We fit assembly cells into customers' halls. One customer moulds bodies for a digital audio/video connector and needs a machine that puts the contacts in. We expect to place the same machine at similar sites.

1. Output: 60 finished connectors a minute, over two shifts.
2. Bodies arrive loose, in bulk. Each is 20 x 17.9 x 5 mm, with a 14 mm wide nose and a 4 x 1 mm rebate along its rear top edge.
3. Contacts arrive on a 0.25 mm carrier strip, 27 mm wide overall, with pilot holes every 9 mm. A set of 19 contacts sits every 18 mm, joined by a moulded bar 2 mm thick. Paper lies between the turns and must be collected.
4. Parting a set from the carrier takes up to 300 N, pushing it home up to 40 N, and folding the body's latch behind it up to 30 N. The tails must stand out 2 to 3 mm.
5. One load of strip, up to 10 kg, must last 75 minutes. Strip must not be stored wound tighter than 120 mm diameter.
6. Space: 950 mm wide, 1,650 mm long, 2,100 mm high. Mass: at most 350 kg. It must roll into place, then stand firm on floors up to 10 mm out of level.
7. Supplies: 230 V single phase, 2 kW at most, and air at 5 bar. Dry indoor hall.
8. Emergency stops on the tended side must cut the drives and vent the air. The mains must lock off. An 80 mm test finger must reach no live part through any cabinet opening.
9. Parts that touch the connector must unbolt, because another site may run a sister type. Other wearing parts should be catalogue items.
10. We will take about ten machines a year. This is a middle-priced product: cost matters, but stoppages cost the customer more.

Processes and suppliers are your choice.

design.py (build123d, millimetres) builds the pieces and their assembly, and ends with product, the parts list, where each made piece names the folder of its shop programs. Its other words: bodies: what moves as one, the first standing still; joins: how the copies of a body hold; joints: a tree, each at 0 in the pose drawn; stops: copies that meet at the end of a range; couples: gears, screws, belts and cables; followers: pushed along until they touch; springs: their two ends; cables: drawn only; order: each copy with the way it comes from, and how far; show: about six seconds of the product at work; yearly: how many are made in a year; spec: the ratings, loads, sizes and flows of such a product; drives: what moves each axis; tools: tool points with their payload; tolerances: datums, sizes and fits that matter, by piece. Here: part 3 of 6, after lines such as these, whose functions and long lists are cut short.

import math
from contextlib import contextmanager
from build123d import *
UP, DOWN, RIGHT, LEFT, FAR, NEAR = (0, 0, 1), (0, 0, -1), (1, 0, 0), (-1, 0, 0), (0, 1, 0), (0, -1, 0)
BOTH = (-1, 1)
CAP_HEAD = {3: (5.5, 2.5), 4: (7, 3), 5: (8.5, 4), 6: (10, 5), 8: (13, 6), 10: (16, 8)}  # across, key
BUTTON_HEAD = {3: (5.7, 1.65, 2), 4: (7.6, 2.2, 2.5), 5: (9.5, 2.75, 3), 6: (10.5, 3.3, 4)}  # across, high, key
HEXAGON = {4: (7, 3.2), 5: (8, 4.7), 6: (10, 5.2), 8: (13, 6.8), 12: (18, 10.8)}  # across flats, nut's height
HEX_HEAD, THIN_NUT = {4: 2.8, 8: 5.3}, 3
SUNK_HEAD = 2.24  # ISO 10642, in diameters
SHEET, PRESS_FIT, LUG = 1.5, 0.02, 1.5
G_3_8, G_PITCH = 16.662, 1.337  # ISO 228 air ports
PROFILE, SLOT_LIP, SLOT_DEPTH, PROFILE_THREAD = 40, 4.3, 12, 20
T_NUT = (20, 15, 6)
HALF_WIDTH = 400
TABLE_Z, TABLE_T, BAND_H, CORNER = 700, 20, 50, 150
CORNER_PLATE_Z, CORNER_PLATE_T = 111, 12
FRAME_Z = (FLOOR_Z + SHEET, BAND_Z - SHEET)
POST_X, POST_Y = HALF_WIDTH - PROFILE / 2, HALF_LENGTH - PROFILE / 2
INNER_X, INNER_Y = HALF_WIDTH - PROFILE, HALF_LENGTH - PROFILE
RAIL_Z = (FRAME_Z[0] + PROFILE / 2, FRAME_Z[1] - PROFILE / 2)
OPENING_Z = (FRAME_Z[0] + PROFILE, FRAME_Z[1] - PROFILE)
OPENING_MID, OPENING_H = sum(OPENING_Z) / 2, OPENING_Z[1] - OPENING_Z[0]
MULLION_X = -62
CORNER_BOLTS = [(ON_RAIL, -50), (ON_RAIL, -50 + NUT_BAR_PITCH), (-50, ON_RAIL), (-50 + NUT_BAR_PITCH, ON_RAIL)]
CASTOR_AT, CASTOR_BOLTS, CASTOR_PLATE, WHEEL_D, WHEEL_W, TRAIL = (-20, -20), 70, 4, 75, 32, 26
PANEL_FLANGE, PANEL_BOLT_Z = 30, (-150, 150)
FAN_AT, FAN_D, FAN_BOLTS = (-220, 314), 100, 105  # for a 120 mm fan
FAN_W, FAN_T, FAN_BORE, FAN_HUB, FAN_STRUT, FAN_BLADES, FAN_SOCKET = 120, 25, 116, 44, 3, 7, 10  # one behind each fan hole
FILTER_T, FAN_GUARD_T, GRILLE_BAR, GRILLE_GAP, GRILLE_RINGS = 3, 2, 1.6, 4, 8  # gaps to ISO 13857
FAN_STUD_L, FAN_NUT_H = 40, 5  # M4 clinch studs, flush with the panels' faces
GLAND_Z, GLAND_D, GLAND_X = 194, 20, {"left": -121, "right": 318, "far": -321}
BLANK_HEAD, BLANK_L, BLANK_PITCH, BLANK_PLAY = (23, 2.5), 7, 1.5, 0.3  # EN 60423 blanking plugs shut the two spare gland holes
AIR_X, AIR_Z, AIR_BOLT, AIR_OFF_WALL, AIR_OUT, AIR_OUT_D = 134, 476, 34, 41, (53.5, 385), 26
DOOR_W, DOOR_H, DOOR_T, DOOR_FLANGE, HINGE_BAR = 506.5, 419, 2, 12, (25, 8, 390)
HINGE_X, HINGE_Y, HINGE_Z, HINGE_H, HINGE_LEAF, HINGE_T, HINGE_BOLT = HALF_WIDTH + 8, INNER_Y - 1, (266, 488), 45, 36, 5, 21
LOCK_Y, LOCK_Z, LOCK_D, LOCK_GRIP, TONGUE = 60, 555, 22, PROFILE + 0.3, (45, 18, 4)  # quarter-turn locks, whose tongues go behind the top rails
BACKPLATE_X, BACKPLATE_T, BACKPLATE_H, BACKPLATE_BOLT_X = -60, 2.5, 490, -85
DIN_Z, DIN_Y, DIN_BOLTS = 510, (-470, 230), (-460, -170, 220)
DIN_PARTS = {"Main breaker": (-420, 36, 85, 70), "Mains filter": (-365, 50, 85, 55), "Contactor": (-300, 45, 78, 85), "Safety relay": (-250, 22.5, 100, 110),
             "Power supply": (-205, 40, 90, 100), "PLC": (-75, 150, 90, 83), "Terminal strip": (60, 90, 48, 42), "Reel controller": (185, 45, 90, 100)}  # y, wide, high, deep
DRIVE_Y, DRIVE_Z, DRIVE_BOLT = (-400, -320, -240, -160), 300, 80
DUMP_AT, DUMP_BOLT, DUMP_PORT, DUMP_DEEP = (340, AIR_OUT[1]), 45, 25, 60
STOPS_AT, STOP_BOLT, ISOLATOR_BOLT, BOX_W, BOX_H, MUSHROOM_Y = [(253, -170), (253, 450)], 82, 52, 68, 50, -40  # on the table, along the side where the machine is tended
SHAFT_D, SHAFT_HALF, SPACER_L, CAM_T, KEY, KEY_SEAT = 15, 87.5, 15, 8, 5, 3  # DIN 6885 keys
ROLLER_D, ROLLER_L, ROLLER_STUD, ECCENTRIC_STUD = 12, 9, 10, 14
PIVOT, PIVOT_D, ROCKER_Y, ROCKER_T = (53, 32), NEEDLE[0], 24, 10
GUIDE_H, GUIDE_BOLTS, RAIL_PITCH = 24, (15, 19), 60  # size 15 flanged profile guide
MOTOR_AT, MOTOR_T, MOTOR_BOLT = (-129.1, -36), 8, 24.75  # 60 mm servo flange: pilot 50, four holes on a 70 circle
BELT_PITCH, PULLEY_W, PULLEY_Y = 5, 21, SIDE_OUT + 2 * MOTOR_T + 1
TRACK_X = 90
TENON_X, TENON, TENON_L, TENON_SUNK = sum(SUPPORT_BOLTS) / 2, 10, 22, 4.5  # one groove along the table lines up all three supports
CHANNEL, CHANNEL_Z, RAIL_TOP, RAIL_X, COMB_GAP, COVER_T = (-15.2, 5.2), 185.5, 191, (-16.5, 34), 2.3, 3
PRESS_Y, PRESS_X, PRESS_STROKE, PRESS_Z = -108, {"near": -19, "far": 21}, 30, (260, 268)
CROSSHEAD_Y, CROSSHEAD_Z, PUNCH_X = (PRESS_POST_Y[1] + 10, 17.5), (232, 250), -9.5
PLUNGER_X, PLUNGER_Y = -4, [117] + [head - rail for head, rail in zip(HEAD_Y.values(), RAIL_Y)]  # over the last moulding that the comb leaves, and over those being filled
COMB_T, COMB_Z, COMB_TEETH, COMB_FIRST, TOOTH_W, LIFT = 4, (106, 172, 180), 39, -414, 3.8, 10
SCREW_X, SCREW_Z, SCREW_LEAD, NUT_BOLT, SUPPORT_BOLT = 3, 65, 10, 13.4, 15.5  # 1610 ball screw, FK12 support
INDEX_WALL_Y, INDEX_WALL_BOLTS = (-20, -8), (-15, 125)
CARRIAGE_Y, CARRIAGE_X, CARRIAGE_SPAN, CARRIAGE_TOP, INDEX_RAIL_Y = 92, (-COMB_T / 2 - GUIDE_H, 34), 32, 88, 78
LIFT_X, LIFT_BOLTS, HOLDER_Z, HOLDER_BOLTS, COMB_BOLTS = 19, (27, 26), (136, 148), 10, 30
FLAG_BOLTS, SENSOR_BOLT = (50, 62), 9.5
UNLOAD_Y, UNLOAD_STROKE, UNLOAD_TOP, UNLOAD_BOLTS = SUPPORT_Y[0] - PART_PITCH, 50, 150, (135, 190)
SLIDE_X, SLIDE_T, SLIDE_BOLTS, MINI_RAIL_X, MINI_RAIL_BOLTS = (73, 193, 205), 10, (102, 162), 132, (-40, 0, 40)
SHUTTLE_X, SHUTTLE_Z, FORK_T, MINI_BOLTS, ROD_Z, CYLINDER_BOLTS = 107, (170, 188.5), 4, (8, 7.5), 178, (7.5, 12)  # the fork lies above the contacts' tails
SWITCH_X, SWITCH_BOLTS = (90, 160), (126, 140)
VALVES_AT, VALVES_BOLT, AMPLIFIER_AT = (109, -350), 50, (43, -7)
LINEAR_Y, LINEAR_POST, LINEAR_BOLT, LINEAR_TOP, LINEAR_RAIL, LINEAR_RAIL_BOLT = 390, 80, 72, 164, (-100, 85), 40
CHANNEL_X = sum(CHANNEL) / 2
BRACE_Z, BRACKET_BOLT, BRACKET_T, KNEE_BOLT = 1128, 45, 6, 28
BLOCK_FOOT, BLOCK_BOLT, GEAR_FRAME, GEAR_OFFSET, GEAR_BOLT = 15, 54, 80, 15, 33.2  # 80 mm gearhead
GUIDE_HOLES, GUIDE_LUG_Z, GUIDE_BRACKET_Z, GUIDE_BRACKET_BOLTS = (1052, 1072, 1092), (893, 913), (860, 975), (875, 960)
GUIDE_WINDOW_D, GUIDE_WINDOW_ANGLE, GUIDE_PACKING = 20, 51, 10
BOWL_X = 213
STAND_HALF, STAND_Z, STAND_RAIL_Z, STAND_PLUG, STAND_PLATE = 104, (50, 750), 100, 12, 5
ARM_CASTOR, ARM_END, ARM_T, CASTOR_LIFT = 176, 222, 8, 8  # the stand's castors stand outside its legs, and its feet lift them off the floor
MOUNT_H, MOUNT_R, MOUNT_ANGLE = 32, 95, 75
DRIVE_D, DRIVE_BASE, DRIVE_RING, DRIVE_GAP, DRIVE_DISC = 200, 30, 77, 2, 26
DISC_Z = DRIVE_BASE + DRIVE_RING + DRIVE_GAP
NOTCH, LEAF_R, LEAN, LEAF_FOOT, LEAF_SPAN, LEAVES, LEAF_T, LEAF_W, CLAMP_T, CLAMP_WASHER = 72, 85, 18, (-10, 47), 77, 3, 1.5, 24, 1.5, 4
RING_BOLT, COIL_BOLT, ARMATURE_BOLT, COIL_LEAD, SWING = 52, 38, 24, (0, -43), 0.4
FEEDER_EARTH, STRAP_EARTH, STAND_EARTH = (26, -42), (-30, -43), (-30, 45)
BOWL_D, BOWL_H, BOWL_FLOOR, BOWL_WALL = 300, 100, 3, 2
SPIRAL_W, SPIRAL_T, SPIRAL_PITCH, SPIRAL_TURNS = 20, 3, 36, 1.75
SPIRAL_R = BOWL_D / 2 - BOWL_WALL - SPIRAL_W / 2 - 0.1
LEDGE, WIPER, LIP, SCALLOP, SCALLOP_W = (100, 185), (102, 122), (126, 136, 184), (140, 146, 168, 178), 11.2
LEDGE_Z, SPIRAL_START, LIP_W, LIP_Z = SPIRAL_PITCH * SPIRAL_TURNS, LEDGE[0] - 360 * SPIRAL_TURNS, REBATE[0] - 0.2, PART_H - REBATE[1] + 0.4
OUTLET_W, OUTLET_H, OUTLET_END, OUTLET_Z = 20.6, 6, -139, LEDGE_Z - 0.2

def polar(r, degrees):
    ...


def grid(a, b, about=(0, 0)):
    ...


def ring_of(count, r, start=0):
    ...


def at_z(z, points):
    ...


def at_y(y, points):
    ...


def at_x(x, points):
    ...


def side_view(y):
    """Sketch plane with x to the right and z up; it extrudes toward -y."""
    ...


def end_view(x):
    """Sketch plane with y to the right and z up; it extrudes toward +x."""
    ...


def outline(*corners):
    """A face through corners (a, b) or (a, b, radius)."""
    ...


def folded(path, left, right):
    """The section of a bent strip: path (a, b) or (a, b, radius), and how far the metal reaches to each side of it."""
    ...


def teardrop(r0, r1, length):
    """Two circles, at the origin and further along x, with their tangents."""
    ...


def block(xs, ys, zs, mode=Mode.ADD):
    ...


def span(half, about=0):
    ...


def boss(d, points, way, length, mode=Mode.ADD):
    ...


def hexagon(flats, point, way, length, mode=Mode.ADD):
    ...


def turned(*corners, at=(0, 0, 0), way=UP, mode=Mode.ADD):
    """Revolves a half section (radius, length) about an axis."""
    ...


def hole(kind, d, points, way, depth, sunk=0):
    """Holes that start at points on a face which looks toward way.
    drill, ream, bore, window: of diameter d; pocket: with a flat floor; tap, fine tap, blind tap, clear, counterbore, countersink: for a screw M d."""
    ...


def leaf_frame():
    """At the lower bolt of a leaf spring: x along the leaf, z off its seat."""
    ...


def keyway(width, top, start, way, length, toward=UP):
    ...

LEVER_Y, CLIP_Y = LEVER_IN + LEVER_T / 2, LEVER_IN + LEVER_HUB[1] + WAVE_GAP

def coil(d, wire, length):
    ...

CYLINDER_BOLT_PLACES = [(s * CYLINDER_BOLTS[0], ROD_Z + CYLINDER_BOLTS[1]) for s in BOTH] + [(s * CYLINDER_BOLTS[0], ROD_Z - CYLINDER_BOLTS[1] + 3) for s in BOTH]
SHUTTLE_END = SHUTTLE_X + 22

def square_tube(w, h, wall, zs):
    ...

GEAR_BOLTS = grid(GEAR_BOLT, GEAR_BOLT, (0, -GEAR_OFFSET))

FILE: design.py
def make_guide_packing():
    low = GUIDE_BRACKET_Z[0]
    with BuildPart() as packing:
        block((0, GUIDE_PACKING), span(15), (0, GUIDE_BRACKET_Z[1] - low))
        hole("clear", 5, [(GUIDE_PACKING, 0, z - low) for z in GUIDE_LUG_Z], RIGHT, GUIDE_PACKING)
    return packing.part


# ---------------------------------------------------------------- Bowl feeder

def make_stand_leg():
    with BuildPart() as leg:
        square_tube(PROFILE, PROFILE, 2, (0, STAND_Z[1] - STAND_Z[0] - STAND_PLUG))
    return leg.part


def make_stand_rail():
    with BuildPart() as rail:
        square_tube(PROFILE, PROFILE, 2, span(STAND_HALF - PROFILE / 2))
    return rail.part


def make_stand_plug():
    with BuildPart() as plug:
        with BuildSketch():
            RectangleRounded(PROFILE, PROFILE, 4)
        extrude(amount=STAND_PLUG)
        hole("tap", 12, [(0, 0, 0)], DOWN, STAND_PLUG)
    return plug.part


def make_castor_arm():  # notched round a leg; drawn for the near left one
    inner, outer = span(PROFILE / 2, STAND_HALF)
    with BuildPart() as arm:
        extrude(outline((-outer, -outer, 3), (-outer, -inner), (-150, -inner), (-ARM_END, -130), (-ARM_END, -ARM_END, 6), (-130, -ARM_END), (-inner, -150), (-inner, -outer)), amount=ARM_T)
        hole("tap", 6, at_z(0, grid(CASTOR_BOLTS / 2, CASTOR_BOLTS / 2, (-ARM_CASTOR, -ARM_CASTOR))), DOWN, ARM_T)
    return arm.part


MOUNTS = ring_of(3, MOUNT_R, MOUNT_ANGLE)


def make_stand_top():
    with BuildPart() as top:
        with BuildSketch():
            RectangleRounded(2 * STAND_HALF + PROFILE + 4, 2 * STAND_HALF + PROFILE + 4, 5)
        extrude(amount=STAND_PLATE)
        hole("tap", 8, at_z(STAND_PLATE, MOUNTS), UP, STAND_PLATE)
        hole("tap", 5, at_z(STAND_PLATE, [STAND_EARTH]), UP, STAND_PLATE)
        hole("drill", GLAND_D, at_z(STAND_PLATE, [COIL_LEAD]), UP, STAND_PLATE)
    return top.part


def make_feeder_base():
    r = DRIVE_D / 2 + 17
    with BuildPart() as base:
        turned((0, 0), (r - 3, 0), (r, 3), (r, DRIVE_BASE - 3), (r - 3, DRIVE_BASE), (0, DRIVE_BASE))
        hole("blind tap", 8, at_z(DRIVE_BASE, grid(RING_BOLT, RING_BOLT)), UP, 15)
        hole("countersink", 8, at_z(DRIVE_BASE, MOUNTS), UP, DRIVE_BASE)
        hole("blind tap", 5, at_z(DRIVE_BASE, [FEEDER_EARTH]), UP, 13)
        hole("blind tap", 5, at_z(0, [STRAP_EARTH]), DOWN, 13)
        hole("blind tap", 6, [(s * COIL_BOLT, 0, DRIVE_BASE) for s in BOTH], UP, 12)
        hole("fine tap", 12, at_z(0, [COIL_LEAD]), DOWN, DRIVE_BASE)
    return base.part


def spring_seats(along):
    """Four notches whose leaning ends seat the leaf springs."""
    for quarter in range(4):
        frame = Rot(0, 0, 90 * quarter) * leaf_frame()
        with Locations(frame * Pos(0, (15 + NOTCH - LEAF_R) * Plane(leaf_frame()).y_dir.Y, 75)):
            Box(400, 30, 150, mode=Mode.SUBTRACT)
        hole("blind tap", 8, [tuple((frame * Pos(along, 0, 0)).position)], tuple(Plane(frame).z_dir), 15)


def make_feeder_ring():
    with BuildPart() as ring:
        turned((56, DRIVE_BASE), (DRIVE_D / 2, DRIVE_BASE), (DRIVE_D / 2, DRIVE_BASE + DRIVE_RING), (56, DRIVE_BASE + DRIVE_RING))
        spring_seats(0)
        hole("countersink", 8, at_z(DRIVE_BASE + DRIVE_RING, grid(RING_BOLT, RING_BOLT)), UP, DRIVE_RING)
    return ring.part


def make_feeder_disc():
    top = DISC_Z + DRIVE_DISC
    with BuildPart() as disc:
        turned((0, DISC_Z), (DRIVE_D / 2, DISC_Z), (DRIVE_D / 2, top), (0, top))
        spring_seats(LEAF_SPAN)
        hole("tap", 10, [(0, 0, top)], UP, DRIVE_DISC)
        hole("countersink", 6, [(s * ARMATURE_BOLT, 0, top) for s in BOTH], UP, DRIVE_DISC)
    return disc.part


def make_leaf_spring():
    with BuildPart() as leaf:
        with BuildSketch(), Locations((LEAF_SPAN / 2, 0)):
            RectangleRounded(LEAF_SPAN + 20, LEAF_W, 2)
        extrude(amount=LEAF_T)
        hole("clear", 8, [(0, 0, LEAF_T), (LEAF_SPAN, 0, LEAF_T)], UP, LEAF_T)
    return leaf.part


def make_spring_spacer():
    with BuildPart() as spacer:
        with BuildSketch():
            RectangleRounded(19, LEAF_W, 2)
        extrude(amount=CLAMP_T)
        hole("clear", 8, [(0, 0, CLAMP_T)], UP, CLAMP_T)
    return spacer.part


BOWL_IN, SPIRAL_IN = SPIRAL_R + SPIRAL_W / 2, SPIRAL_R - SPIRAL_W / 2


def ring_piece(*corners):
    """A face through corners (radius, degrees); two in a row on one radius are joined by an arc."""
    edges = []
    for (r0, a0), (r1, a1) in zip(corners, corners[1:] + corners[:1]):
        edges.append(Edge.make_three_point_arc(polar(r0, a0), polar(r0, (a0 + a1) / 2), polar(r1, a1)) if r0 == r1 else Edge.make_line(polar(r0, a0), polar(r1, a1)))
    face = Face(Wire(edges))
    return face if face.normal_at().Z > 0 else -face


def make_bowl_floor():  # the spiral starts in its notch, flush with its top
    start, end = SPIRAL_START - 0.05, SPIRAL_START + 360 * (SPIRAL_T + 0.2) / SPIRAL_PITCH
    with BuildPart() as floor:
        with BuildSketch():
            Circle(BOWL_IN + 0.05)
            add(ring_piece((SPIRAL_IN - 0.1, start), (SPIRAL_IN - 0.1, end), (BOWL_D, end), (BOWL_D, start)), mode=Mode.SUBTRACT)
        extrude(amount=BOWL_FLOOR)
        hole("clear", 10, [(0, 0, BOWL_FLOOR)], UP, BOWL_FLOOR)
    return floor.part


OUTLET = (LEDGE[1] - 0.05, LEDGE[1] + 36, BOWL_FLOOR + OUTLET_Z - SPIRAL_T - 0.1, SPIRAL_T + OUTLET_H + 0.5)  # from and to in degrees, sill, height


def make_bowl_wall():
    with BuildPart() as wall:
        coil(BOWL_D, BOWL_WALL, BOWL_H)
        with BuildSketch(Plane.XY.offset(OUTLET[2])):
            add(outline((0, 0), polar(BOWL_D, OUTLET[0]), polar(BOWL_D, OUTLET[1])))
        extrude(amount=OUTLET[3], mode=Mode.SUBTRACT)
    return wall.part


def make_bowl_spiral():  # it is sprayed with polyurethane for grip, like the floor and the ledge
    with BuildPart() as spiral:
        with BuildLine() as path:
            turns = Helix(SPIRAL_PITCH, SPIRAL_PITCH * SPIRAL_TURNS, SPIRAL_R)
        with BuildSketch(Plane(origin=turns @ 0, x_dir=RIGHT, z_dir=turns % 0)):
            Rectangle(SPIRAL_W, SPIRAL_T)
        sweep(path=path.line, is_frenet=True)
    return spiral.part


def make_bowl_ledge():
    start, end, cut = LEDGE[0] + 0.05, LEDGE[1], BOWL_IN - SCALLOP_W
    with BuildPart() as ledge:
        extrude(ring_piece((BOWL_IN, end), (BOWL_IN, start), (SPIRAL_IN, start), *zip((SPIRAL_IN, cut, cut, SPIRAL_IN), SCALLOP), (SPIRAL_IN, end)), amount=SPIRAL_T)
    return ledge.part


def make_bowl_lip():
    point, full, end = LIP
    with BuildPart() as lip:
        extrude(ring_piece((BOWL_IN, end), (BOWL_IN, point), (BOWL_IN - LIP_W, full), (BOWL_IN - LIP_W, end)), amount=SPIRAL_T)
    return lip.part


def make_bowl_outlet():  # its mouth flares, and it bends into line with the track
    (x, y), line, half = polar(SPIRAL_R, LEDGE[1]), TRACK_X + CHANNEL_X - BOWL_X, OUTLET_W / 2
    path = [(x, y), (line, y - (line - x) / math.tan(math.radians(LEDGE[1])), 200), (line, OUTLET_END)]
    with BuildPart() as outlet:
        extrude(folded(path, half + 5, half + 2), amount=SPIRAL_T + OUTLET_H)
        with BuildSketch(Plane.XY.offset(SPIRAL_T)):
            add(folded(path, half, half))
            with Locations(Rot(0, 0, LEDGE[1]) * Pos(SPIRAL_R - half, 0)):
                add(outline((-3, 0), (1, 0), (1, 32)))
        extrude(amount=OUTLET_H, mode=Mode.SUBTRACT)
    return outlet.part


def make_bowl_wiper():
    with BuildPart() as wiper:
        extrude(ring_piece((BOWL_IN, WIPER[1]), (BOWL_IN, WIPER[0]), (SPIRAL_IN - 2, WIPER[1])), amount=SPIRAL_T)
    return wiper.part


def make_bowl_cone():
    with BuildPart() as cone:
        turned((0, 0), (60, 0), (60, 1.5), (14, 18), (0, 18))
        hole("clear", 10, [(0, 0, 18)], UP, 18)
    return cone.part


# ---------------------------------------------------------------- Bought parts, to their catalogue sizes

def shank(d, length):
    return [(d / 2, 0.1 * d - length), (0.4 * d, -length), (0, -length)]


def make_cap_screw(d, length):
    head, key = CAP_HEAD[d]
    with BuildPart() as screw:
        turned((0, d), (0.45 * head, d), (head / 2, 0.9 * d), (head / 2, 0), (d / 2, 0), *shank(d, length))
        hexagon(key, (0, 0, d), DOWN, 0.55 * d, Mode.SUBTRACT)
    return screw.part


def make_button_screw(d, length):
    head, high, key = BUTTON_HEAD[d]
    with BuildPart() as screw:
        turned((0, high), (0.65 * key, high), (0.45 * head, 0.4 * high), (head / 2, 0.15 * high), (head / 2, 0), (d / 2, 0), *shank(d, length))
        hexagon(key, (0, 0, high), DOWN, 0.6 * high, Mode.SUBTRACT)
    return screw.part


def make_sunk_screw(d, length):
    r = SUNK_HEAD * d / 2
    with BuildPart() as screw:
        turned((0, 0), (r, 0), (d / 2, d / 2 - r), *shank(d, length))
        hexagon(0.62 * d, (0, 0, 0), DOWN, 0.44 * d, Mode.SUBTRACT)
    return screw.part


def make_set_screw(d, length):
    with BuildPart() as screw:
        turned((0, 0), (d / 2, 0), *shank(d, length))
        hexagon(d / 2, (0, 0, 0), DOWN, 0.45 * d, Mode.SUBTRACT)
    return screw.part


def make_hex_bolt(d, length):
    with BuildPart() as bolt:
        turned((0, 0), (d / 2, 0), *shank(d, length))
        hexagon(HEXAGON[d][0], (0, 0, 0), UP, HEX_HEAD[d])
    return bolt.part

def make_nut(d, thin=False):
    flats, high = HEXAGON[d][0], THIN_NUT if thin else HEXAGON[d][1]
    with BuildPart() as nut:
        hexagon(flats, (0, 0, 0), UP, high)
        boss(d, [(0, 0, 0)], UP, high, Mode.SUBTRACT)
    return nut.part


def make_fan_nut():
    flats, high = HEXAGON[4]
    with BuildPart() as nut:
        hexagon(flats, (0, 0, 0), UP, high)
        turned((0, high), (3.3, high), (2.8, FAN_NUT_H), (0, FAN_NUT_H))
        boss(4, [(0, 0, 0)], UP, FAN_NUT_H, Mode.SUBTRACT)
    return nut.part


def make_dowel(d, length):
    with BuildPart() as pin:
        turned((0, 0), (0.4 * d, 0), (d / 2, 0.1 * d), (d / 2, length - 0.1 * d), (0.4 * d, length), (0, length))
    return pin.part


def make_ring(bore, outside, wide):
    with BuildPart() as ring:
        coil(outside, (outside - bore) / 2, wide)
    return ring.part


def make_inner_ring(bearing):
    return make_ring(bearing[0], bearing[3], bearing[2])


def make_outer_ring(bearing):
    return make_ring(bearing[3] + 0.6, bearing[1], bearing[2])


def make_key(length):
    with BuildPart() as key:
        with BuildSketch():
            SlotOverall(length, KEY, rotation=90)
        extrude(amount=KEY)
    return key.part


def make_slot_tenon():
    with BuildPart() as tenon:
        Box(TENON, TENON_L, TENON)
        chamfer(tenon.edges().filter_by(Axis.Y), 0.5)
        hole("counterbore", 4, [(0, 0, -TENON / 2)], DOWN, TENON, TENON_SUNK)
    return tenon.part


def make_t_nut(d, holes=(0,)):
    length, width, thick = T_NUT
    with BuildPart() as nut:
        block((holes[0] - length / 2, holes[-1] + length / 2), span(width / 2), (-thick, 0))
        boss(d, [(x, 0, 0) for x in holes], DOWN, thick, Mode.SUBTRACT)
    return nut.part


def make_grommet(d, t=SHEET, barb=2):
    with BuildPart() as grommet:
        turned((d / 2 - 3, -1.5), (d / 2 + barb, -1.5), (d / 2 + barb, 0), (d / 2, 0), (d / 2, t), (d / 2 + 2, t), (d / 2 + 2, t + 1.5), (d / 2 - 3, t + 1.5))
    return grommet.part


def make_mains_inlet():
    with BuildPart() as inlet:
        turned((0, -20), (GLAND_D / 2, -20), (GLAND_D / 2, 0), (12, 0), (12, 2), (8, 2), (8, -10), (0, -10))
        boss(2.5, at_z(-10, ring_of(3, 4.5)), UP, 9)
    return inlet.part


def make_panel_nut(d):
    with BuildPart() as nut:
        hexagon(d + 4, (0, 0, 0), UP, 4)
        boss(d, [(0, 0, 0)], UP, 4, Mode.SUBTRACT)
    return nut.part


def make_feeder_socket():
    with BuildPart() as outlet:
        turned((0, -20), (GLAND_D / 2, -20), (GLAND_D / 2, 0), (12, 0), (12, 2), (GLAND_D / 2, 2), (GLAND_D / 2, 9), (0, 9))
    return outlet.part


def make_feeder_plug():
    with BuildPart() as plug:
        turned((GLAND_D / 2, 3), (11.5, 3), (11.5, 15), (9, 15), (9, 32), (6.5, 36), (6.5, 45), (0, 45), (0, 9), (GLAND_D / 2, 9))
    return plug.part


def make_cable_gland():
    with BuildPart() as gland:
        turned((3, -8), (6, -8), (6, 5.5), (8.3, 5.5), (8.3, 17), (6, 22), (3, 22))
        hexagon(15, (0, 0, 0), UP, 3.5)
        boss(6, [(0, 0, 0)], UP, 3.5, Mode.SUBTRACT)
    return gland.part


def make_blanking_plug():
    across, high = BLANK_HEAD
    with BuildPart() as plug:
        turned((0, -BLANK_L), (GLAND_D / 2 - 1, -BLANK_L), (GLAND_D / 2, 1 - BLANK_L), (GLAND_D / 2, 0), (across / 2, 0), (across / 2, high, 1), (0, high))
        block(span(7), span(1), (high - 2, high), Mode.SUBTRACT)
    return plug.part


def fan_square(thick):
    with BuildSketch() as square:
        RectangleRounded(FAN_W, FAN_W, 6)
    extrude(square.sketch, amount=thick)
    hole("clear", 4, at_z(thick, grid(FAN_BOLTS / 2, FAN_BOLTS / 2)), UP, thick)


def make_fan_grille(thick):  # the filter's fine mesh is left out
    with BuildPart() as grille:
        fan_square(thick)
        with BuildSketch():
            for k in range(GRILLE_RINGS):
                r = FAN_BORE / 2 - k * (GRILLE_GAP + GRILLE_BAR)
                Circle(r)
                Circle(r - GRILLE_GAP, mode=Mode.SUBTRACT)
            for s in BOTH:
                Rectangle(FAN_W, 2 * GRILLE_BAR, rotation=s * 45, mode=Mode.SUBTRACT)
        extrude(amount=thick, mode=Mode.SUBTRACT)
    return grille.part


def make_cabinet_fan():
    """It blows toward +z, past the struts that carry its motor."""
    with BuildPart() as fan:
        fan_square(FAN_T)
        boss(FAN_BORE, [(0, 0, 0)], UP, FAN_T, Mode.SUBTRACT)
        with BuildSketch(Plane.XY.offset(FAN_T)):
            Circle(FAN_HUB / 2)
            for s in BOTH:
                Rectangle(FAN_W, FAN_STRUT, rotation=s * 45)
        extrude(amount=-FAN_STRUT)
        boss(10, [(0, 0, FAN_T)], DOWN, 20)
        block((FAN_W / 2, FAN_W / 2 + FAN_SOCKET), span(5), span(4, FAN_T / 2))
    return fan.part


def make_fan_impeller():
    top = FAN_T - FAN_STRUT - 0.5
    with BuildPart() as impeller:
        turned((0, 1.5), (FAN_HUB / 2, 1.5, 1), (FAN_HUB / 2, top), (5.05, top), (5.05, 5), (0, 5))
        with Locations((0, 0, 11.5)), PolarLocations(35, FAN_BLADES):
            Box(40, 30, 1.5, rotation=(35, 0, 0))
    return impeller.part


def make_clinch_stud(d, length):
    with BuildPart() as stud:
        turned((0, 0), (d / 2, 0), (d / 2, length - 0.12 * d), (0.38 * d, length), (0, length))
    return stud.part


def make_earth_lug():
    with BuildPart() as lug:
        boss(10, [(0, 0, 0)], UP, LUG)
        block((0, 18), span(2), (0, LUG))
        boss(5.3, [(0, 0, 0)], UP, LUG, Mode.SUBTRACT)
    return lug.part


def make_levelling_foot():
    with BuildPart() as foot:
        turned((0, 0), (30, 0), (30, 9), (29, 10), (12.5, 10), (12.5, 23), (10, 25), (8, 25), (8, 95), (0, 95))
    return foot.part


def make_stand_foot():
    with BuildPart() as foot:
        turned((0, 0), (35, 0), (35, 5), (12, 12), (6, 12), (6, 80), (0, 80))
        hexagon(19, (0, 0, 12), UP, 8)
    return foot.part


def make_castor_fork():
    top, axle = CORNER_PLATE_Z, WHEEL_D / 2
    with BuildPart() as fork:
        with BuildSketch(Plane.XY.offset(top)):
            RectangleRounded(92, 92, 6)
        extrude(amount=-CASTOR_PLATE)
        turned((0, top - CASTOR_PLATE), (36, top - CASTOR_PLATE), (40, 99), (38, 95), (25, 95), (25, 79), (0, 79))
        for y in (-18, 22):
            with BuildSketch(side_view(y)):
                add(outline((-12, 95), (-24, 79), (-14, 45, 20), (TRAIL + 12, axle - 22, 11), (TRAIL, 70), (12, 95)))
            extrude(amount=4)
        boss(10, [(TRAIL, -30, axle)], FAR, 58)
        hexagon(16, (TRAIL, -22, axle), NEAR, 7)
        hexagon(16, (TRAIL, 22, axle), FAR, 6)
        hole("clear", 6, at_z(top, grid(CASTOR_BOLTS / 2, CASTOR_BOLTS / 2)), UP, CASTOR_PLATE)
    return fork.part


def make_castor_wheel():
    half = [(5.05, 17.8), (11, 17.8), (11, 11), (19, 11), (19, WHEEL_W / 2), (WHEEL_D / 2, WHEEL_W / 2, 4)]
    with BuildPart() as wheel:
        turned(*half, *[(c[0], -c[1], *c[2:]) for c in half[::-1]], at=(TRAIL, 0, WHEEL_D / 2), way=FAR)
    return wheel.part


def hinge_leaf(s, knuckles):
    face = HALF_WIDTH - HINGE_X
    block((face, face + HINGE_T), (0, s * HINGE_LEAF), span(HINGE_H / 2))
    boss(16.6, [(0, 0, -HINGE_H / 2)], UP, HINGE_H, Mode.SUBTRACT)
    for low, high in knuckles:
        boss(16, [(0, 0, low)], UP, high - low)
        block((face, face + HINGE_T), (0, s * 9), (low, high))
    hole("countersink", 6, [(face + HINGE_T, s * HINGE_BOLT, 0)], RIGHT, HINGE_T)


def make_hinge_frame_leaf():
    with BuildPart() as leaf:
        hinge_leaf(1, [(-22.5, -13.6), (-4.4, 4.4), (13.6, 22.5)])
        boss(6, [(0, 0, -HINGE_H / 2)], UP, HINGE_H)
    return leaf.part


def make_hinge_door_leaf():
    with BuildPart() as leaf:
        hinge_leaf(-1, [(-13.5, -4.5), (4.5, 13.5)])
        boss(6.1, [(0, 0, -HINGE_H / 2)], UP, HINGE_H, Mode.SUBTRACT)
    return leaf.part


def make_door_catch():
    with BuildPart() as catch:
        block(span(HALF_WIDTH - DOOR_FLANGE - POST_X), span(30), (-15, 0))
        hole("counterbore", 6, [(0, 0, -15)], DOWN, 15, 13)
    return catch.part


LOCK_END = 2 - LOCK_GRIP


def make_lock_housing():
    with BuildPart() as housing:
        turned((6.05, LOCK_END), (LOCK_D / 2, LOCK_END), (LOCK_D / 2, 0), (14, 0), (13, 1.5), (8.05, 1.5), (8.05, -12), (6.05, -12))
        block(span(LOCK_D), (0, LOCK_D), (LOCK_END, LOCK_END + 3), Mode.SUBTRACT)
    return housing.part


def make_lock_spindle():  # for an 8 mm square key
    with BuildPart() as spindle:
        turned((0, -LOCK_GRIP), (6, -LOCK_GRIP), (6, -11.9), (8, -11.9), (8, -8), (0, -8))
        block(span(4), span(4), (-8, 0))
        block(span(4), span(4), (0.2 - LOCK_GRIP - TONGUE[2], -LOCK_GRIP))
        extrude(Plane.XY.offset(LOCK_END) * outline((0, 0), (10, 0), (7, 7), (0, 10)), amount=2.9)
        boss(6, [(0, 0, -LOCK_GRIP - TONGUE[2])], UP, 10, Mode.SUBTRACT)
    return spindle.part


def make_lock_tongue():
    reach, wide, thick = TONGUE
    with BuildPart() as tongue:
        with BuildSketch(Plane.XY.offset(-LOCK_GRIP)):
            with Locations(((reach - wide / 2) / 2, 0)):
                RectangleRounded(reach + wide / 2, wide, 5)
            Rectangle(8.05, 8.05, mode=Mode.SUBTRACT)
        extrude(amount=-thick)
    return tongue.part


def make_air_set():
    """Filter-regulator and lubricator on their bracket; the ports lie along x, the wall is at y = -AIR_OFF_WALL."""
    with BuildPart() as unit:
        for s in BOTH:
            block(span(26.5, s * 35), span(26.5), (-29, 12))
            turned((0, -29), (23, -29), (23, -88), (24, -88), (24, -92), (16, -99), (0, -99), at=(s * 35, 0, 0))
            for x, y in ring_of(4, 21.5, 45):  # the bowl guard's slots
                with BuildSketch(Plane(origin=(s * 35 + x, y, -60), x_dir=UP, z_dir=(x, y, 0))):
                    SlotOverall(50, 8)
                extrude(amount=3, mode=Mode.SUBTRACT)
        block(span(7, 35), (20, 27), (-53, -29))
        turned((0, -99), (6, -99), (6, -107), (8, -107), (8, -115), (5, -118), (0, -118), at=(35, 0, 0))
        turned((0, 12), (19, 12), (19, 30), (14, 30), (14, 56), (11, 59), (0, 59), at=(35, 0, 0))
        boss(4, [(35 + x, y, 35) for x, y in ring_of(10, 14.8)], UP, 25, Mode.SUBTRACT)
        turned((0, 12), (12, 12), (10, 34), (0, 36), at=(-35, 0, 0))
        turned((0, 26.5), (20, 26.5), (20, 44), (18, 44), (18, 42), (0, 42), at=(35, 0, 0), way=FAR)
        extrude(side_view(42) * (Pos(35, 0) * Rot(0, 0, -40) * teardrop(2.5, 0.5, 14)), amount=1, dir=FAR)
        block(span(8.5), (-AIR_OFF_WALL, 20), span(20))
        block(span(8.5), (-AIR_OFF_WALL, 5 - AIR_OFF_WALL), span(AIR_BOLT + 10))
        hole("clear", 6, [(0, 5 - AIR_OFF_WALL, s * AIR_BOLT) for s in BOTH], FAR, 5)
        for s in BOTH:
            boss(G_3_8, [(s * 61.5, 0, 0)], (-s, 0, 0), 10, Mode.SUBTRACT)
    return unit.part


def make_dump_valve():
    with BuildPart() as valve:
        block((0, DUMP_DEEP - 12), span(DUMP_PORT + 14), span(DUMP_BOLT - 10))
        block((0, 4), span(15), span(DUMP_BOLT + 6))
        boss(18, [(DUMP_DEEP - 12, s * DUMP_PORT, 0) for s in BOTH], RIGHT, 12)
        block((DUMP_DEEP - 12, DUMP_DEEP + 10), span(11), (5, DUMP_BOLT - 12))
        hole("clear", 4, [(4, 0, s * DUMP_BOLT) for s in BOTH], RIGHT, 4)
    return valve.part


def make_slide_valve():
    with BuildPart() as valve:
        turned((0, -8), (G_3_8 / 2, -8), (G_3_8 / 2, 11), (14, 11), (14, 16), (17, 16), (17, 20), (15, 20), (15, 42), (17, 42), (17, 46), (14, 46), (14, 54), (G_3_8 / 2, 54), (G_3_8 / 2, 44), (0, 44), way=RIGHT)
        hexagon(22, (0, 0, 0), RIGHT, 11)
    return valve.part


def make_air_elbow():
    with BuildPart() as elbow:
        turned((0, -8), (G_3_8 / 2, -8), (G_3_8 / 2, 0), (7, 0), (7, 19), (0, 19), way=RIGHT)
        hexagon(19, (0, 0, 0), RIGHT, 7)
        turned((0, 8), (5, 8), (9, 3), (9, -26), (5, -26), (5, -14), (0, -14), at=(19, 0, 0))
    return elbow.part


def make_din_rail():
    half = [(17.5, 7.5), (12.5, 7.5), (12.5, 1)]
    with BuildPart() as rail:
        with BuildSketch(side_view(DIN_Y[1])):
            add(outline(*[(b, a) for a, b in half], *[(b, -a) for a, b in half[::-1]], (6.5, -17.5), (6.5, -13.5), (0, -13.5), (0, 13.5), (6.5, 13.5), (6.5, 17.5)))
        extrude(amount=DIN_Y[1] - DIN_Y[0])
        hole("clear", 4, [(1, y, 0) for y in DIN_BOLTS], RIGHT, 1)
    return rail.part


def make_din_device(name):
    _, wide, high, deep = DIN_PARTS[name]
    with BuildPart() as device:
        block((3, deep - 15), span(wide / 2), span(high / 2))
        block((deep - 15, deep), span(wide / 2), span(high / 4))
        block((3, 7.5), span(wide / 2), span(16.8), Mode.SUBTRACT)
        block((6.5, 7.5), span(wide / 2), span(17.55), Mode.SUBTRACT)
    return device.part


def make_wall_unit(wide, deep):
    """A servo drive or feeder controller, with a lug above and below."""
    with BuildPart() as unit:
        block((0, deep), span(wide / 2), span(DRIVE_BOLT - 8))
        block((0, 4), span(wide / 2), span(DRIVE_BOLT + 6))
        for z in (-45, -5, 35):
            block((deep, deep + 8), span(8), span(14, z))
        hole("clear", 4, [(4, 0, s * DRIVE_BOLT) for s in BOTH], RIGHT, 4)
    return unit.part


def make_standoff(d, length, stud):
    with BuildPart() as post:
        hexagon(CAP_HEAD[d][0] - 0.5, (0, 0, 0), UP, length)
        boss(d, [(0, 0, 0)], DOWN, stud)
        boss(d, [(0, 0, length)], DOWN, 2 * d, Mode.SUBTRACT)
    return post.part


def switch_box(bolt):
    with BuildSketch() as case:
        RectangleRounded(BOX_W, 2 * bolt - 20, 6)
    extrude(case.sketch, amount=BOX_H)
    block(span(12), span(bolt + 8), (0, 4))
    hole("clear", 6, [(0, s * bolt, 4) for s in BOTH], UP, 4)


def make_stop_box():
    with BuildPart() as box:
        switch_box(STOP_BOLT)
        boss(28, [(0, y, BOX_H) for y in (10, 46)], UP, 5)
        boss(22.2, [(0, MUSHROOM_Y, BOX_H)], DOWN, 15, Mode.SUBTRACT)
    return box.part


def make_stop_button():
    with BuildPart() as button:
        turned((0, -15), (11, -15), (11, 14), (20, 14), (20, 24, 5), (0, 26), at=(0, MUSHROOM_Y, BOX_H))
    return button.part


def make_isolator():
    with BuildPart() as box:
        switch_box(ISOLATOR_BOLT)
        boss(10.2, [(0, 0, BOX_H)], DOWN, 15, Mode.SUBTRACT)
    return box.part


def make_isolator_handle():
    with BuildPart() as handle:
        turned((0, -15), (5, -15), (5, 0.5), (24, 0.5), (24, 5), (0, 5), at=(0, 0, BOX_H))
        block(span(6), span(23), (BOX_H + 5, BOX_H + 22))
        boss(7, [(-6, 14, BOX_H + 14)], RIGHT, 12, Mode.SUBTRACT)  # for a padlock
    return handle.part


SERVO_L, SERVO_FLANGE, SERVO_SHAFT = {400: 99, 200: 80}, 7, {400: (14, 5, 2), 200: (11, 4, 1.5)}  # shaft, key, its height
PIGTAILS = {400: ((-17, 112), (-74, 105)), 200: ((-12, 112), (-53, 105))}  # power and encoder: along the motor, to the plug's top


def make_servo(watts):
    length = SERVO_L[watts]
    with BuildPart() as servo:
        with BuildSketch():
            RectangleRounded(60, 60, 3)
        extrude(amount=-SERVO_FLANGE)
        half = [(30, -19), (30, 19), (20, 20, 2), (19, 30), (-19, 30), (-20, 20, 2)]
        section = outline(*half, *[(-c[0], -c[1], *c[2:]) for c in half])
        extrude(section, amount=22 - length, dir=UP)
        for z in (-SERVO_FLANGE - 7, 27 - length):  # the end shields' seams
            with BuildSketch(Plane.XY.offset(z)):
                Rectangle(62, 62)
                Rectangle(58.6, 58.6, mode=Mode.SUBTRACT)
            extrude(amount=1, mode=Mode.SUBTRACT)
        with BuildSketch(Plane.XY.offset(22 - length)):
            add(outline(*[(s * a, s * b) for s in (1, -1) for a, b in ((29, -12), (29, 12), (12, 29), (-12, 29))]))
        extrude(amount=-22)
        boss(50, [(0, 0, 0)], UP, 3)
        for z, top in PIGTAILS[watts]:
            block(span(16), (28, 42), span(7, z))
            boss(6.5, [(0, 42, z)], FAR, top - 66)
            boss(8.5, [(0, top - 38, z)], FAR, 4)
            block(span(6), (top - 26, top), span(6, z))
            block(span(8), (top - 26, top - 16), span(4, z))
        boss(SERVO_SHAFT[watts][0] + 0.1, [(0, 0, 3)], DOWN, 33, Mode.SUBTRACT)
        hole("clear", 4, at_z(0, grid(MOTOR_BOLT, MOTOR_BOLT)), UP, SERVO_FLANGE)
    return servo.part


def make_servo_shaft(watts):
    d, key, high = SERVO_SHAFT[watts]
    with BuildPart() as shaft:
        turned((0, -29.9), (d / 2, -29.9), (d / 2, 29.5), (d / 2 - 0.5, 30), (0, 30))
        block(span(key / 2), (0, d / 2 + high), (11, 29))
        boss(key, [(0, 0, 30)], DOWN, 8, Mode.SUBTRACT)
    return shaft.part


def pulley_radius(teeth):
    return teeth * BELT_PITCH / (2 * math.pi) - 0.57  # HTD 5M


def make_pulley(teeth, bore, key=0, width=PULLEY_W, hub=(0, 0), set_screw=None):
    r, flange = pulley_radius(teeth), {20: 18, 25: 22, 40: 35}[teeth]
    with BuildPart() as pulley:
        with BuildSketch():
            Circle(r)
            with PolarLocations(r - 0.6, teeth):
                Circle(1.5, mode=Mode.SUBTRACT)
        extrude(amount=width)
        boss(2 * flange, [(0, 0, 0), (0, 0, width - 1.5)], UP, 1.5)
        if teeth == 40:
            turned((13, width), (26, width), (26, width - 2), (13, width - 2), mode=Mode.SUBTRACT)
        if any(hub):
            boss(bore + 9, [(0, 0, -hub[0])], UP, width + sum(hub))
        boss(bore, [(0, 0, -hub[0])], UP, width + sum(hub), Mode.SUBTRACT)
        if key:
            keyway(key + 0.02, bore / 2 + 0.46 * key, (0, 0, -hub[0]), UP, width + sum(hub), FAR)
        if set_screw:
            boss(set_screw[0], [(0, 0, set_screw[1])], RIGHT, flange, Mode.SUBTRACT)
    return pulley.part


def make_belt(teeth, centres, width):
    r0, r1 = (pulley_radius(z) + 0.02 for z in teeth)
    with BuildPart() as belt:
        with BuildSketch():
            add(teardrop(r0 + 1.7, r1 + 1.7, centres))
            add(teardrop(r0, r1, centres), mode=Mode.SUBTRACT)
        extrude(amount=width / 2, both=True)
    return belt.part


def make_encoder():
    with BuildPart() as encoder:
        turned((3.05, -1.5), (10, -1.5), (10, 0), (19, 0), (19, 33), (17, 35), (0, 35), (0, 15), (3.05, 15))
        boss(3, at_z(0, ring_of(3, 15)), UP, 7, Mode.SUBTRACT)
    return encoder.part


def make_encoder_shaft():
    with BuildPart() as shaft:
        boss(6, [(0, 0, -20)], UP, 34.9)
    return shaft.part


def make_cam_roller(stud):
    r = ROLLER_D / 2
    with BuildPart() as roller:
        turned((0, ROLLER_L), (5, ROLLER_L), (5, ROLLER_L - 1), (r, ROLLER_L - 1), (r, 1), (5, 1), (5, 0), (3, 0), *shank(6, stud))
        hexagon(3, (0, 0, ROLLER_L), DOWN, 3, Mode.SUBTRACT)
    return roller.part


def make_jaw_pivot():
    r = PIVOT_D / 2
    half = [(r, CLIP_Y - 0.05), (4, CLIP_Y - 0.05), (4, CLIP_Y + 1), (r, CLIP_Y + 1), (r, CLIP_Y + 2.3), (r - 0.5, CLIP_Y + 2.8), (0, CLIP_Y + 2.8)]
    with BuildPart() as pin:
        turned(*half, *[(a, -b) for a, b in half[::-1]])
    return pin.part


def make_e_clip():
    with BuildPart() as clip:
        coil(16, 4, 1)
        block((0, 8), span(3.4), (0, 1), Mode.SUBTRACT)
    return clip.part


def rail_section(wide, high, gap=0.0):
    half = [(wide / 2 + gap, -gap), (wide / 2 + gap, 0.5 * high + gap), (0.38 * wide + gap, 0.6 * high + gap), (0.38 * wide + gap, 0.7 * high - gap), (wide / 2 + gap, 0.8 * high - gap), (wide / 2 + gap, high + gap)]
    return outline(*half, *[(-a, b) for a, b in half[::-1]])


def make_guide_rail(length, bolts):
    with BuildPart() as rail:
        extrude(end_view(0) * rail_section(15, 15), amount=length / 2, both=True)
        boss(5, [(x, 0, 0) for x in bolts], UP, 10, Mode.SUBTRACT)
    return rail.part


def make_guide_block():
    with BuildPart() as carriage:
        block(span(30.7), span(17), (4.3, GUIDE_H - 1))
        block(span(19.7), span(23.5), (GUIDE_H - 11, GUIDE_H))
        extrude(end_view(0) * rail_section(15, 15, 0.04), amount=31, both=True, mode=Mode.SUBTRACT)
        boss(5, at_z(GUIDE_H, grid(*GUIDE_BOLTS)), DOWN, 11, Mode.SUBTRACT)
    return carriage.part


def make_mini_rail(bolts):
    with BuildPart() as rail:
        extrude(end_view(0) * rail_section(9, 6.5), amount=bolts[-1] + 10, both=True)
        hole("counterbore", 3, [(x, 0, 6.5) for x in range(bolts[0], bolts[-1] + 1, 20)], UP, 6.5, 3.5)
    return rail.part


def make_mini_block(length, bolts):
    with BuildPart() as carriage:
        block(span(length / 2), span(10), (2, 10))
        extrude(end_view(0) * rail_section(9, 6.5, 0.04), amount=21, both=True, mode=Mode.SUBTRACT)
        boss(3, at_z(10, grid(*bolts)), DOWN, 3, Mode.SUBTRACT)
    return carriage.part


SCREW_Y = (INDEX_WALL_Y[0] - MOTOR_T - 1 - PULLEY_W, INDEX_WALL_Y[0] - MOTOR_T, 6, 126)  # end, lock nut, shoulder, far end
NUT_Y = CARRIAGE_Y - CARRIAGE_SPAN


def make_ball_screw():
    end, lock, shoulder, far = SCREW_Y
    with BuildPart() as screw:
        turned((0, end), (5, end), (5, lock - 1), (6, lock - 1), (6, shoulder), (8, shoulder), (8, far - 1), (7, far), (0, far), way=FAR)
        block(span(1.5), (end + 2, lock - 3), (0, 6.2))
    return screw.part


def make_ball_nut():
    with BuildPart() as nut:
        turned((8.05, -10), (24, -10), (24, 0), (14, 0), (14, 47), (8.05, 47), way=FAR)
        for s in BOTH:
            block(span(25), (-10, 0), (s * 20, s * 25), Mode.SUBTRACT)
        hole("clear", 5, at_y(0, grid(NUT_BOLT, NUT_BOLT)), FAR, 10)
    return nut.part


def make_screw_support():
    near, far = INDEX_WALL_Y
    with BuildPart() as support:
        with BuildSketch(side_view(far + 13.5)):
            RectangleRounded(44, 44, 6)
        extrude(amount=13.5)
        boss(36, [(0, far, 0)], NEAR, far - near)
        boss(19.2, [(0, near, 0)], FAR, 40, Mode.SUBTRACT)
        hole("counterbore", 4, at_y(far + 13.5, grid(SUPPORT_BOLT, SUPPORT_BOLT)), FAR, 13.5, 4.5)
    return support.part


def make_support_sleeve():
    _, lock, shoulder, _ = SCREW_Y
    with BuildPart() as sleeve:
        turned((6, lock), (11, lock), (11, INDEX_WALL_Y[0] - 0.1), (9.5, INDEX_WALL_Y[0] - 0.1), (9.5, shoulder), (6, shoulder), way=FAR)
    return sleeve.part


LIFT_BODY = 37


def make_lift_cylinder():
    with BuildPart() as body:
        block(span(13), span(31), (0, LIFT_BODY))
        boss(12.1, [(0, 0, 8)], UP, LIFT + 6, Mode.SUBTRACT)
        boss(6.1, [(0, y, 8) for y in (-16, 0, 16)], UP, LIFT_BODY, Mode.SUBTRACT)
        hole("counterbore", 4, [(LIFT_BOLTS[0] - LIFT_X, s * LIFT_BOLTS[1], LIFT_BODY) for s in BOTH], UP, LIFT_BODY, 5)
    return body.part


def make_lift_table():
    top = HOLDER_Z[0] - CARRIAGE_TOP
    with BuildPart() as table:
        block(span(11), span(21), (top - 9, top))
        boss(6, [(0, y, 9) for y in (-16, 0, 16)], UP, top - 9)
        boss(12, [(0, 0, 8)], UP, 6)
        boss(4, [(0, s * HOLDER_BOLTS, top) for s in BOTH], DOWN, 9, Mode.SUBTRACT)
    return table.part


def make_press_cylinder():
    with BuildPart() as body:
        with BuildSketch():
            RectangleRounded(16, 16, 3)
        extrude(amount=57)
        for s in BOTH:  # the slots for its reed switch
            block(span(2), (s * 6.5, s * 8), (0, 57), Mode.SUBTRACT)
        block(span(8.5), span(8.5), (33, 41))
        boss(10, [(0, 0, 0)], DOWN, PRESS_Z[1] - PRESS_Z[0])
        boss(10.1, [(0, 0, 8)], UP, PRESS_STROKE + 6, Mode.SUBTRACT)
        hexagon(4.3, (0, 0, 8), DOWN, 16, Mode.SUBTRACT)
    return body.part


def make_press_rod():
    end = CROSSHEAD_Z[1] - PRESS_Z[1]
    with BuildPart() as rod:
        boss(10, [(0, 0, 8 + PRESS_STROKE)], UP, 6)
        hexagon(4.2, (0, 0, end + 5), UP, 4 + PRESS_STROKE - end)
        boss(4, [(0, 0, end - 8)], UP, 13)
    return rod.part


def make_unload_cylinder():
    with BuildPart() as body:
        with BuildSketch(end_view(0)):
            RectangleRounded(34, 34, 2)
            with Locations(*grid(17, 9)):
                Rectangle(6, 3, mode=Mode.SUBTRACT)
        extrude(amount=86)
        boss(16.1, [(14, 0, 0)], RIGHT, UNLOAD_STROKE + 8, Mode.SUBTRACT)
        boss(6.1, [(0, 0, 0)], RIGHT, 14, Mode.SUBTRACT)
        boss(4, [(0, y, z - ROD_Z) for y, z in CYLINDER_BOLT_PLACES], RIGHT, 10, Mode.SUBTRACT)
    return body.part


def make_unload_rod():
    end = SHUTTLE_END - SLIDE_X[2]
    with BuildPart() as rod:
        turned((0, end - 8), (2.5, end - 8), (2.5, end + 7), (3, end + 7), (3, 14), (8, 14), (8, 22), (0, 22), way=RIGHT)
    return rod.part


def make_slot_sensor():
    with BuildPart() as sensor:
        block(span(6.5), span(SENSOR_BOLT + 3.5), (0, 3.5))
        for s in BOTH:
            block((s * 2.5, s * 6.5), span(3.5), (0, 16))
        hole("clear", 3, [(0, s * SENSOR_BOLT, 3.5) for s in BOTH], UP, 3.5)
    return sensor.part


def make_flat_switch():
    with BuildPart() as switch:
        block(span(6), (-6, 0), (118, SHUTTLE_Z[0] - 1.2))
        hole("clear", 3, [(0, -6, z) for z in SWITCH_BOLTS], NEAR, 6)
    return switch.part


def make_fibre_head():
    with BuildPart() as head:
        turned((0, -COVER_T), (2, -COVER_T), (2, 0), (1.5, 0), (1.5, 14), (0, 14))
        hexagon(7, (0, 0, 0), UP, 2.4)
    return head.part


def make_ball_plunger():
    with BuildPart() as plunger:
        turned((0, -0.8), (0.7, -0.6), (1.2, 0), (2, 0), (2, 9), (0, 9))
        hexagon(2, (0, 0, 9), DOWN, 1.5, Mode.SUBTRACT)
    return plunger.part


def make_fibre_amplifier():
    with BuildPart() as amplifier:
        block(span(8), (-5, 19), (0, 5))
        block(span(8), (7, 19), (0, 44))
        block((-16, 8), (7, 19), (44, 86))
        hole("clear", 4, [(0, 0, 5)], UP, 5)
    return amplifier.part


def make_valve_manifold():
    with BuildPart() as valves:
        block(span(14), span(VALVES_BOLT + 8), (0, 8))
        block(span(14), span(41), (0, 22))
        for y in (-30, -10, 10, 30):
            block(span(14), span(9, y), (22, 94))
            block(span(12), span(9, y), (94, 115))
        hole("clear", 6, [(0, s * VALVES_BOLT, 8) for s in BOTH], UP, 8)
    return valves.part


def make_linear_vibrator():
    top = LINEAR_TOP - LINEAR_POST
    with BuildPart() as vibrator:
        block(span(22), span(LINEAR_BOLT + 10), (0, 8))
        with BuildSketch(end_view(-22)):
            add(outline((-62, 8), (50, 8), (62, top - 14), (62, top), (-50, top), (-62, 22)))
        extrude(amount=44)
        hole("clear", 6, [(0, s * LINEAR_BOLT, 8) for s in BOTH], UP, 8)
        boss(5, [(0, s * LINEAR_RAIL_BOLT, top) for s in BOTH], DOWN, 11, Mode.SUBTRACT)
    return vibrator.part


def make_corner_bracket():
    with BuildPart() as bracket:
        with BuildSketch(end_view(-18)):
            add(outline((0, 0), (80, 0), (80, BRACKET_T), (BRACKET_T, 80), (0, 80)))
        extrude(amount=36)
        block(span(14), (BRACKET_T, 80), (BRACKET_T, 80), Mode.SUBTRACT)
        hole("clear", 8, [(0, BRACKET_BOLT, 0)], DOWN, BRACKET_T)
        hole("clear", 8, [(0, 0, BRACKET_BOLT)], NEAR, BRACKET_T)
    return bracket.part


def make_knee_bracket():
    with BuildPart() as bracket:
        with BuildSketch(end_view(-15)):
            add(folded([(0, -45), (0, 0), polar(45, 45)], 0, BRACKET_T))
        extrude(amount=30)
        hole("clear", 8, [(0, 0, -KNEE_BOLT)], NEAR, BRACKET_T)
        hole("clear", 8, [(0, *polar(KNEE_BOLT, 45))], (0, *polar(1, 135)), BRACKET_T)
    return bracket.part


def make_gear_motor(length=130):
    with BuildPart() as motor:
        with BuildSketch(end_view(0)), Locations((0, -GEAR_OFFSET)):
            RectangleRounded(GEAR_FRAME, GEAR_FRAME, 5)
        extrude(amount=-length)
        boss(34, [(0, 0, 0)], RIGHT, 3)
        boss(10.1, [(3, 0, 0)], LEFT, 30, Mode.SUBTRACT)
        boss(5, at_x(0, GEAR_BOLTS), LEFT, 14, Mode.SUBTRACT)
    return motor.part


def make_gear_motor_shaft():
    with BuildPart() as shaft:
        boss(10, [(-26.9, 0, 0)], RIGHT, 58.9)
        block((8, 32), (4, 5), span(5), Mode.SUBTRACT)
    return shaft.part


def make_rubber_mount():
    with BuildPart() as mount:
        turned((0, -12), (4, -12), (4, 0), (13, 0), (13, -MOUNT_H, 2), (4, -MOUNT_H), (4, -MOUNT_H - STAND_PLATE), (0, -MOUNT_H - STAND_PLATE))
    return mount.part


ARMATURE_T, AIR_GAP = 14, 0.8


def make_feeder_coil():
    with BuildPart() as magnet:
        block(span(COIL_BOLT + 7), span(20), (0, 6))
        block(span(30), span(32), (6, 50))
        block(span(30), span(15), (0, DISC_Z - DRIVE_BASE - ARMATURE_T - AIR_GAP))
        hole("clear", 6, [(s * COIL_BOLT, 0, 6) for s in BOTH], UP, 6)
    return magnet.part


def make_armature():
    with BuildPart() as armature:
        block(span(33), span(15), (-ARMATURE_T, 0))
        boss(6, [(s * ARMATURE_BOLT, 0, 0) for s in BOTH], DOWN, 12, Mode.SUBTRACT)
    return armature.part


# ---------------------------------------------------------------- Where each copy sits, on which body, and in which order it goes on

# Set screws, and all screws in the heads, the indexer, the presses and both feeders, go in with medium thread lock.
PLACES, BODIES, JOINS, BENCHES, DATUM = {}, {"frame": []}, [], [[]], [Location()]
SCREWS = {"Cap screw": "ISO4762", "Button screw": "ISO7380", "Sunk screw": "ISO10642", "Set screw": "ISO4026", "Hex bolt": "ISO4017"}


def facing(point, way, x_dir=None):
    return Plane(origin=point, x_dir=x_dir, z_dir=way).location


def back(way):
    return tuple(-v for v in way)


def moved(point, way, distance):
    return tuple(p + w * distance for p, w in zip(point, way))


def copy(piece, place, body):
    PLACES.setdefault(piece, []).append(DATUM[-1] * place)
    BODIES.setdefault(body, []).append(f"{piece}-{len(PLACES[piece])}")
    return BODIES[body][-1]


def step(names, way, travel):
    BENCHES[-1].append({"put": names, "from": list(way), "travel": travel} if BENCHES[-1] else {"put": names})
    return names


def put(piece, place=Location(), way=UP, travel=60, body="frame"):
    return step([copy(piece, place, body)], way, travel)[0]


def put_all(piece, places, way=UP, travel=60, body="frame"):
    return step([copy(piece, place, body) for place in places], way, travel)


def put_unit(parts, place, way=UP, travel=60):
    """The fixed and the moving part of a bought unit: {piece: body}."""
    return step([copy(piece, place, body) for piece, body in parts.items()], way, travel)


def screws(kind, d, length, points, way, body="frame", sunk=0, clear=1):
    return put_all(f"{kind} screw M{d}x{length}", [facing(moved(p, way, -sunk), way) for p in points], way, length + sunk + clear, body)


def t_nuts(piece, points, way, slot, travel):
    """Nuts under points on a profile's face, slid in from the end of their slot."""
    return put_all(piece, [facing(moved(p, way, -SLOT_LIP), way, slot) for p in points], slot, travel)


def join(how, piece, *others):
    JOINS.extend([piece, other, how] for other in others)


@contextmanager
def bench(name, way=UP, travel=80):
    """What is built aside, and then put on as one."""
    BENCHES.append([])
    yield
    name, steps = f"{name} {sum(map(len, PLACES.values()))}", BENCHES.pop()
    BENCHES[-1].append({"group": name, "steps": steps})
    BENCHES[-1].append({"put": ["@" + name], "from": list(way), "travel": travel} if any("put" in s for s in BENCHES[-1]) else {"put": ["@" + name]})


@contextmanager
def datum(place):
    DATUM.append(DATUM[-1] * place)
    yield
    DATUM.pop()


TRACK, JOINTS, COUPLES, FOLLOWERS, SPRINGS, DRIVES, STOPS = Pos(TRACK_X, 0, TABLE_Z), [], [], [], [], [], []


def here(point):
    return [round(v, 3) for v in (DATUM[-1] * Pos(*point)).position]


def joint(name, kind, point, axis, on="frame", **more):
    JOINTS.append({"name": name, "type": kind, "on": on, "moves": name, "at": here(point), "axis": list(axis), **more})


def drive(name, by, rated, peak, speed, brake=False):
    DRIVES.append({"joint": name, "by": by, "rated": rated, "peak": peak, "speed": speed, "brake": brake})

def end_frame(sy):
    """Two posts and two rails, with all the nuts that their slots take."""
    y, inward = sy * POST_Y, (0, -sy, 0)
    for k, z in enumerate(RAIL_Z):
        up = (0, 0, 2 * k - 1)
        with bench("end rail", up, 40):
            put("End rail", facing((-INNER_X, y, z), RIGHT, (0, 2 * k - 1, 0)))
            t_nuts("T-nut M6", [(BACKPLATE_BOLT_X, sy * INNER_Y, z)], inward, LEFT, 300)
            for sx in BOTH:
                x = sx * (HALF_WIDTH - CORNER / 2 + CORNER_BOLTS[2][0])
                t_nuts("T-nut M8" if k else "T-nut bar M8", [(x, y, FRAME_Z[k])], up, (sx, 0, 0), 110)
        if sy < 0 and not k:
            with bench("mullion", UP, 40):
                put("Mullion", Pos(MULLION_X, y, OPENING_Z[0]))
                for s in BOTH:
                    t_nuts("T-nut M6", [(MULLION_X + s * PROFILE / 2, y, OPENING_MID + dz) for dz in PANEL_BOLT_Z], (s, 0, 0), UP, 390)
        if sy < 0:
            screws("Cap", 8, 45, [(MULLION_X, y, FRAME_Z[k])], up, sunk=SLOT_DEPTH)
        elif not k:
            post(-1, sy)
    for sx in BOTH if sy < 0 else (1,):
        post(sx, sy)
    for sx in BOTH:
        screws("Cap", 8, 45, [(sx * HALF_WIDTH, y, z) for z in RAIL_Z], (sx, 0, 0), sunk=SLOT_DEPTH)


def post(sx, sy):
    with bench("post", (sx, 0, 0), 40):
        put("Post", Pos(sx * POST_X, sy * POST_Y, FRAME_Z[0]) * Rot(0, 0, 90 - 90 * sx))
        t_nuts("T-nut M6", [(sx * INNER_X, sy * POST_Y, OPENING_MID + dz) for dz in PANEL_BOLT_Z], (-sx, 0, 0), UP, 430)
        t_nuts("T-nut M6", [(sx * HALF_WIDTH, sy * POST_Y, z) for z in HINGE_Z], (sx, 0, 0), UP, 390)
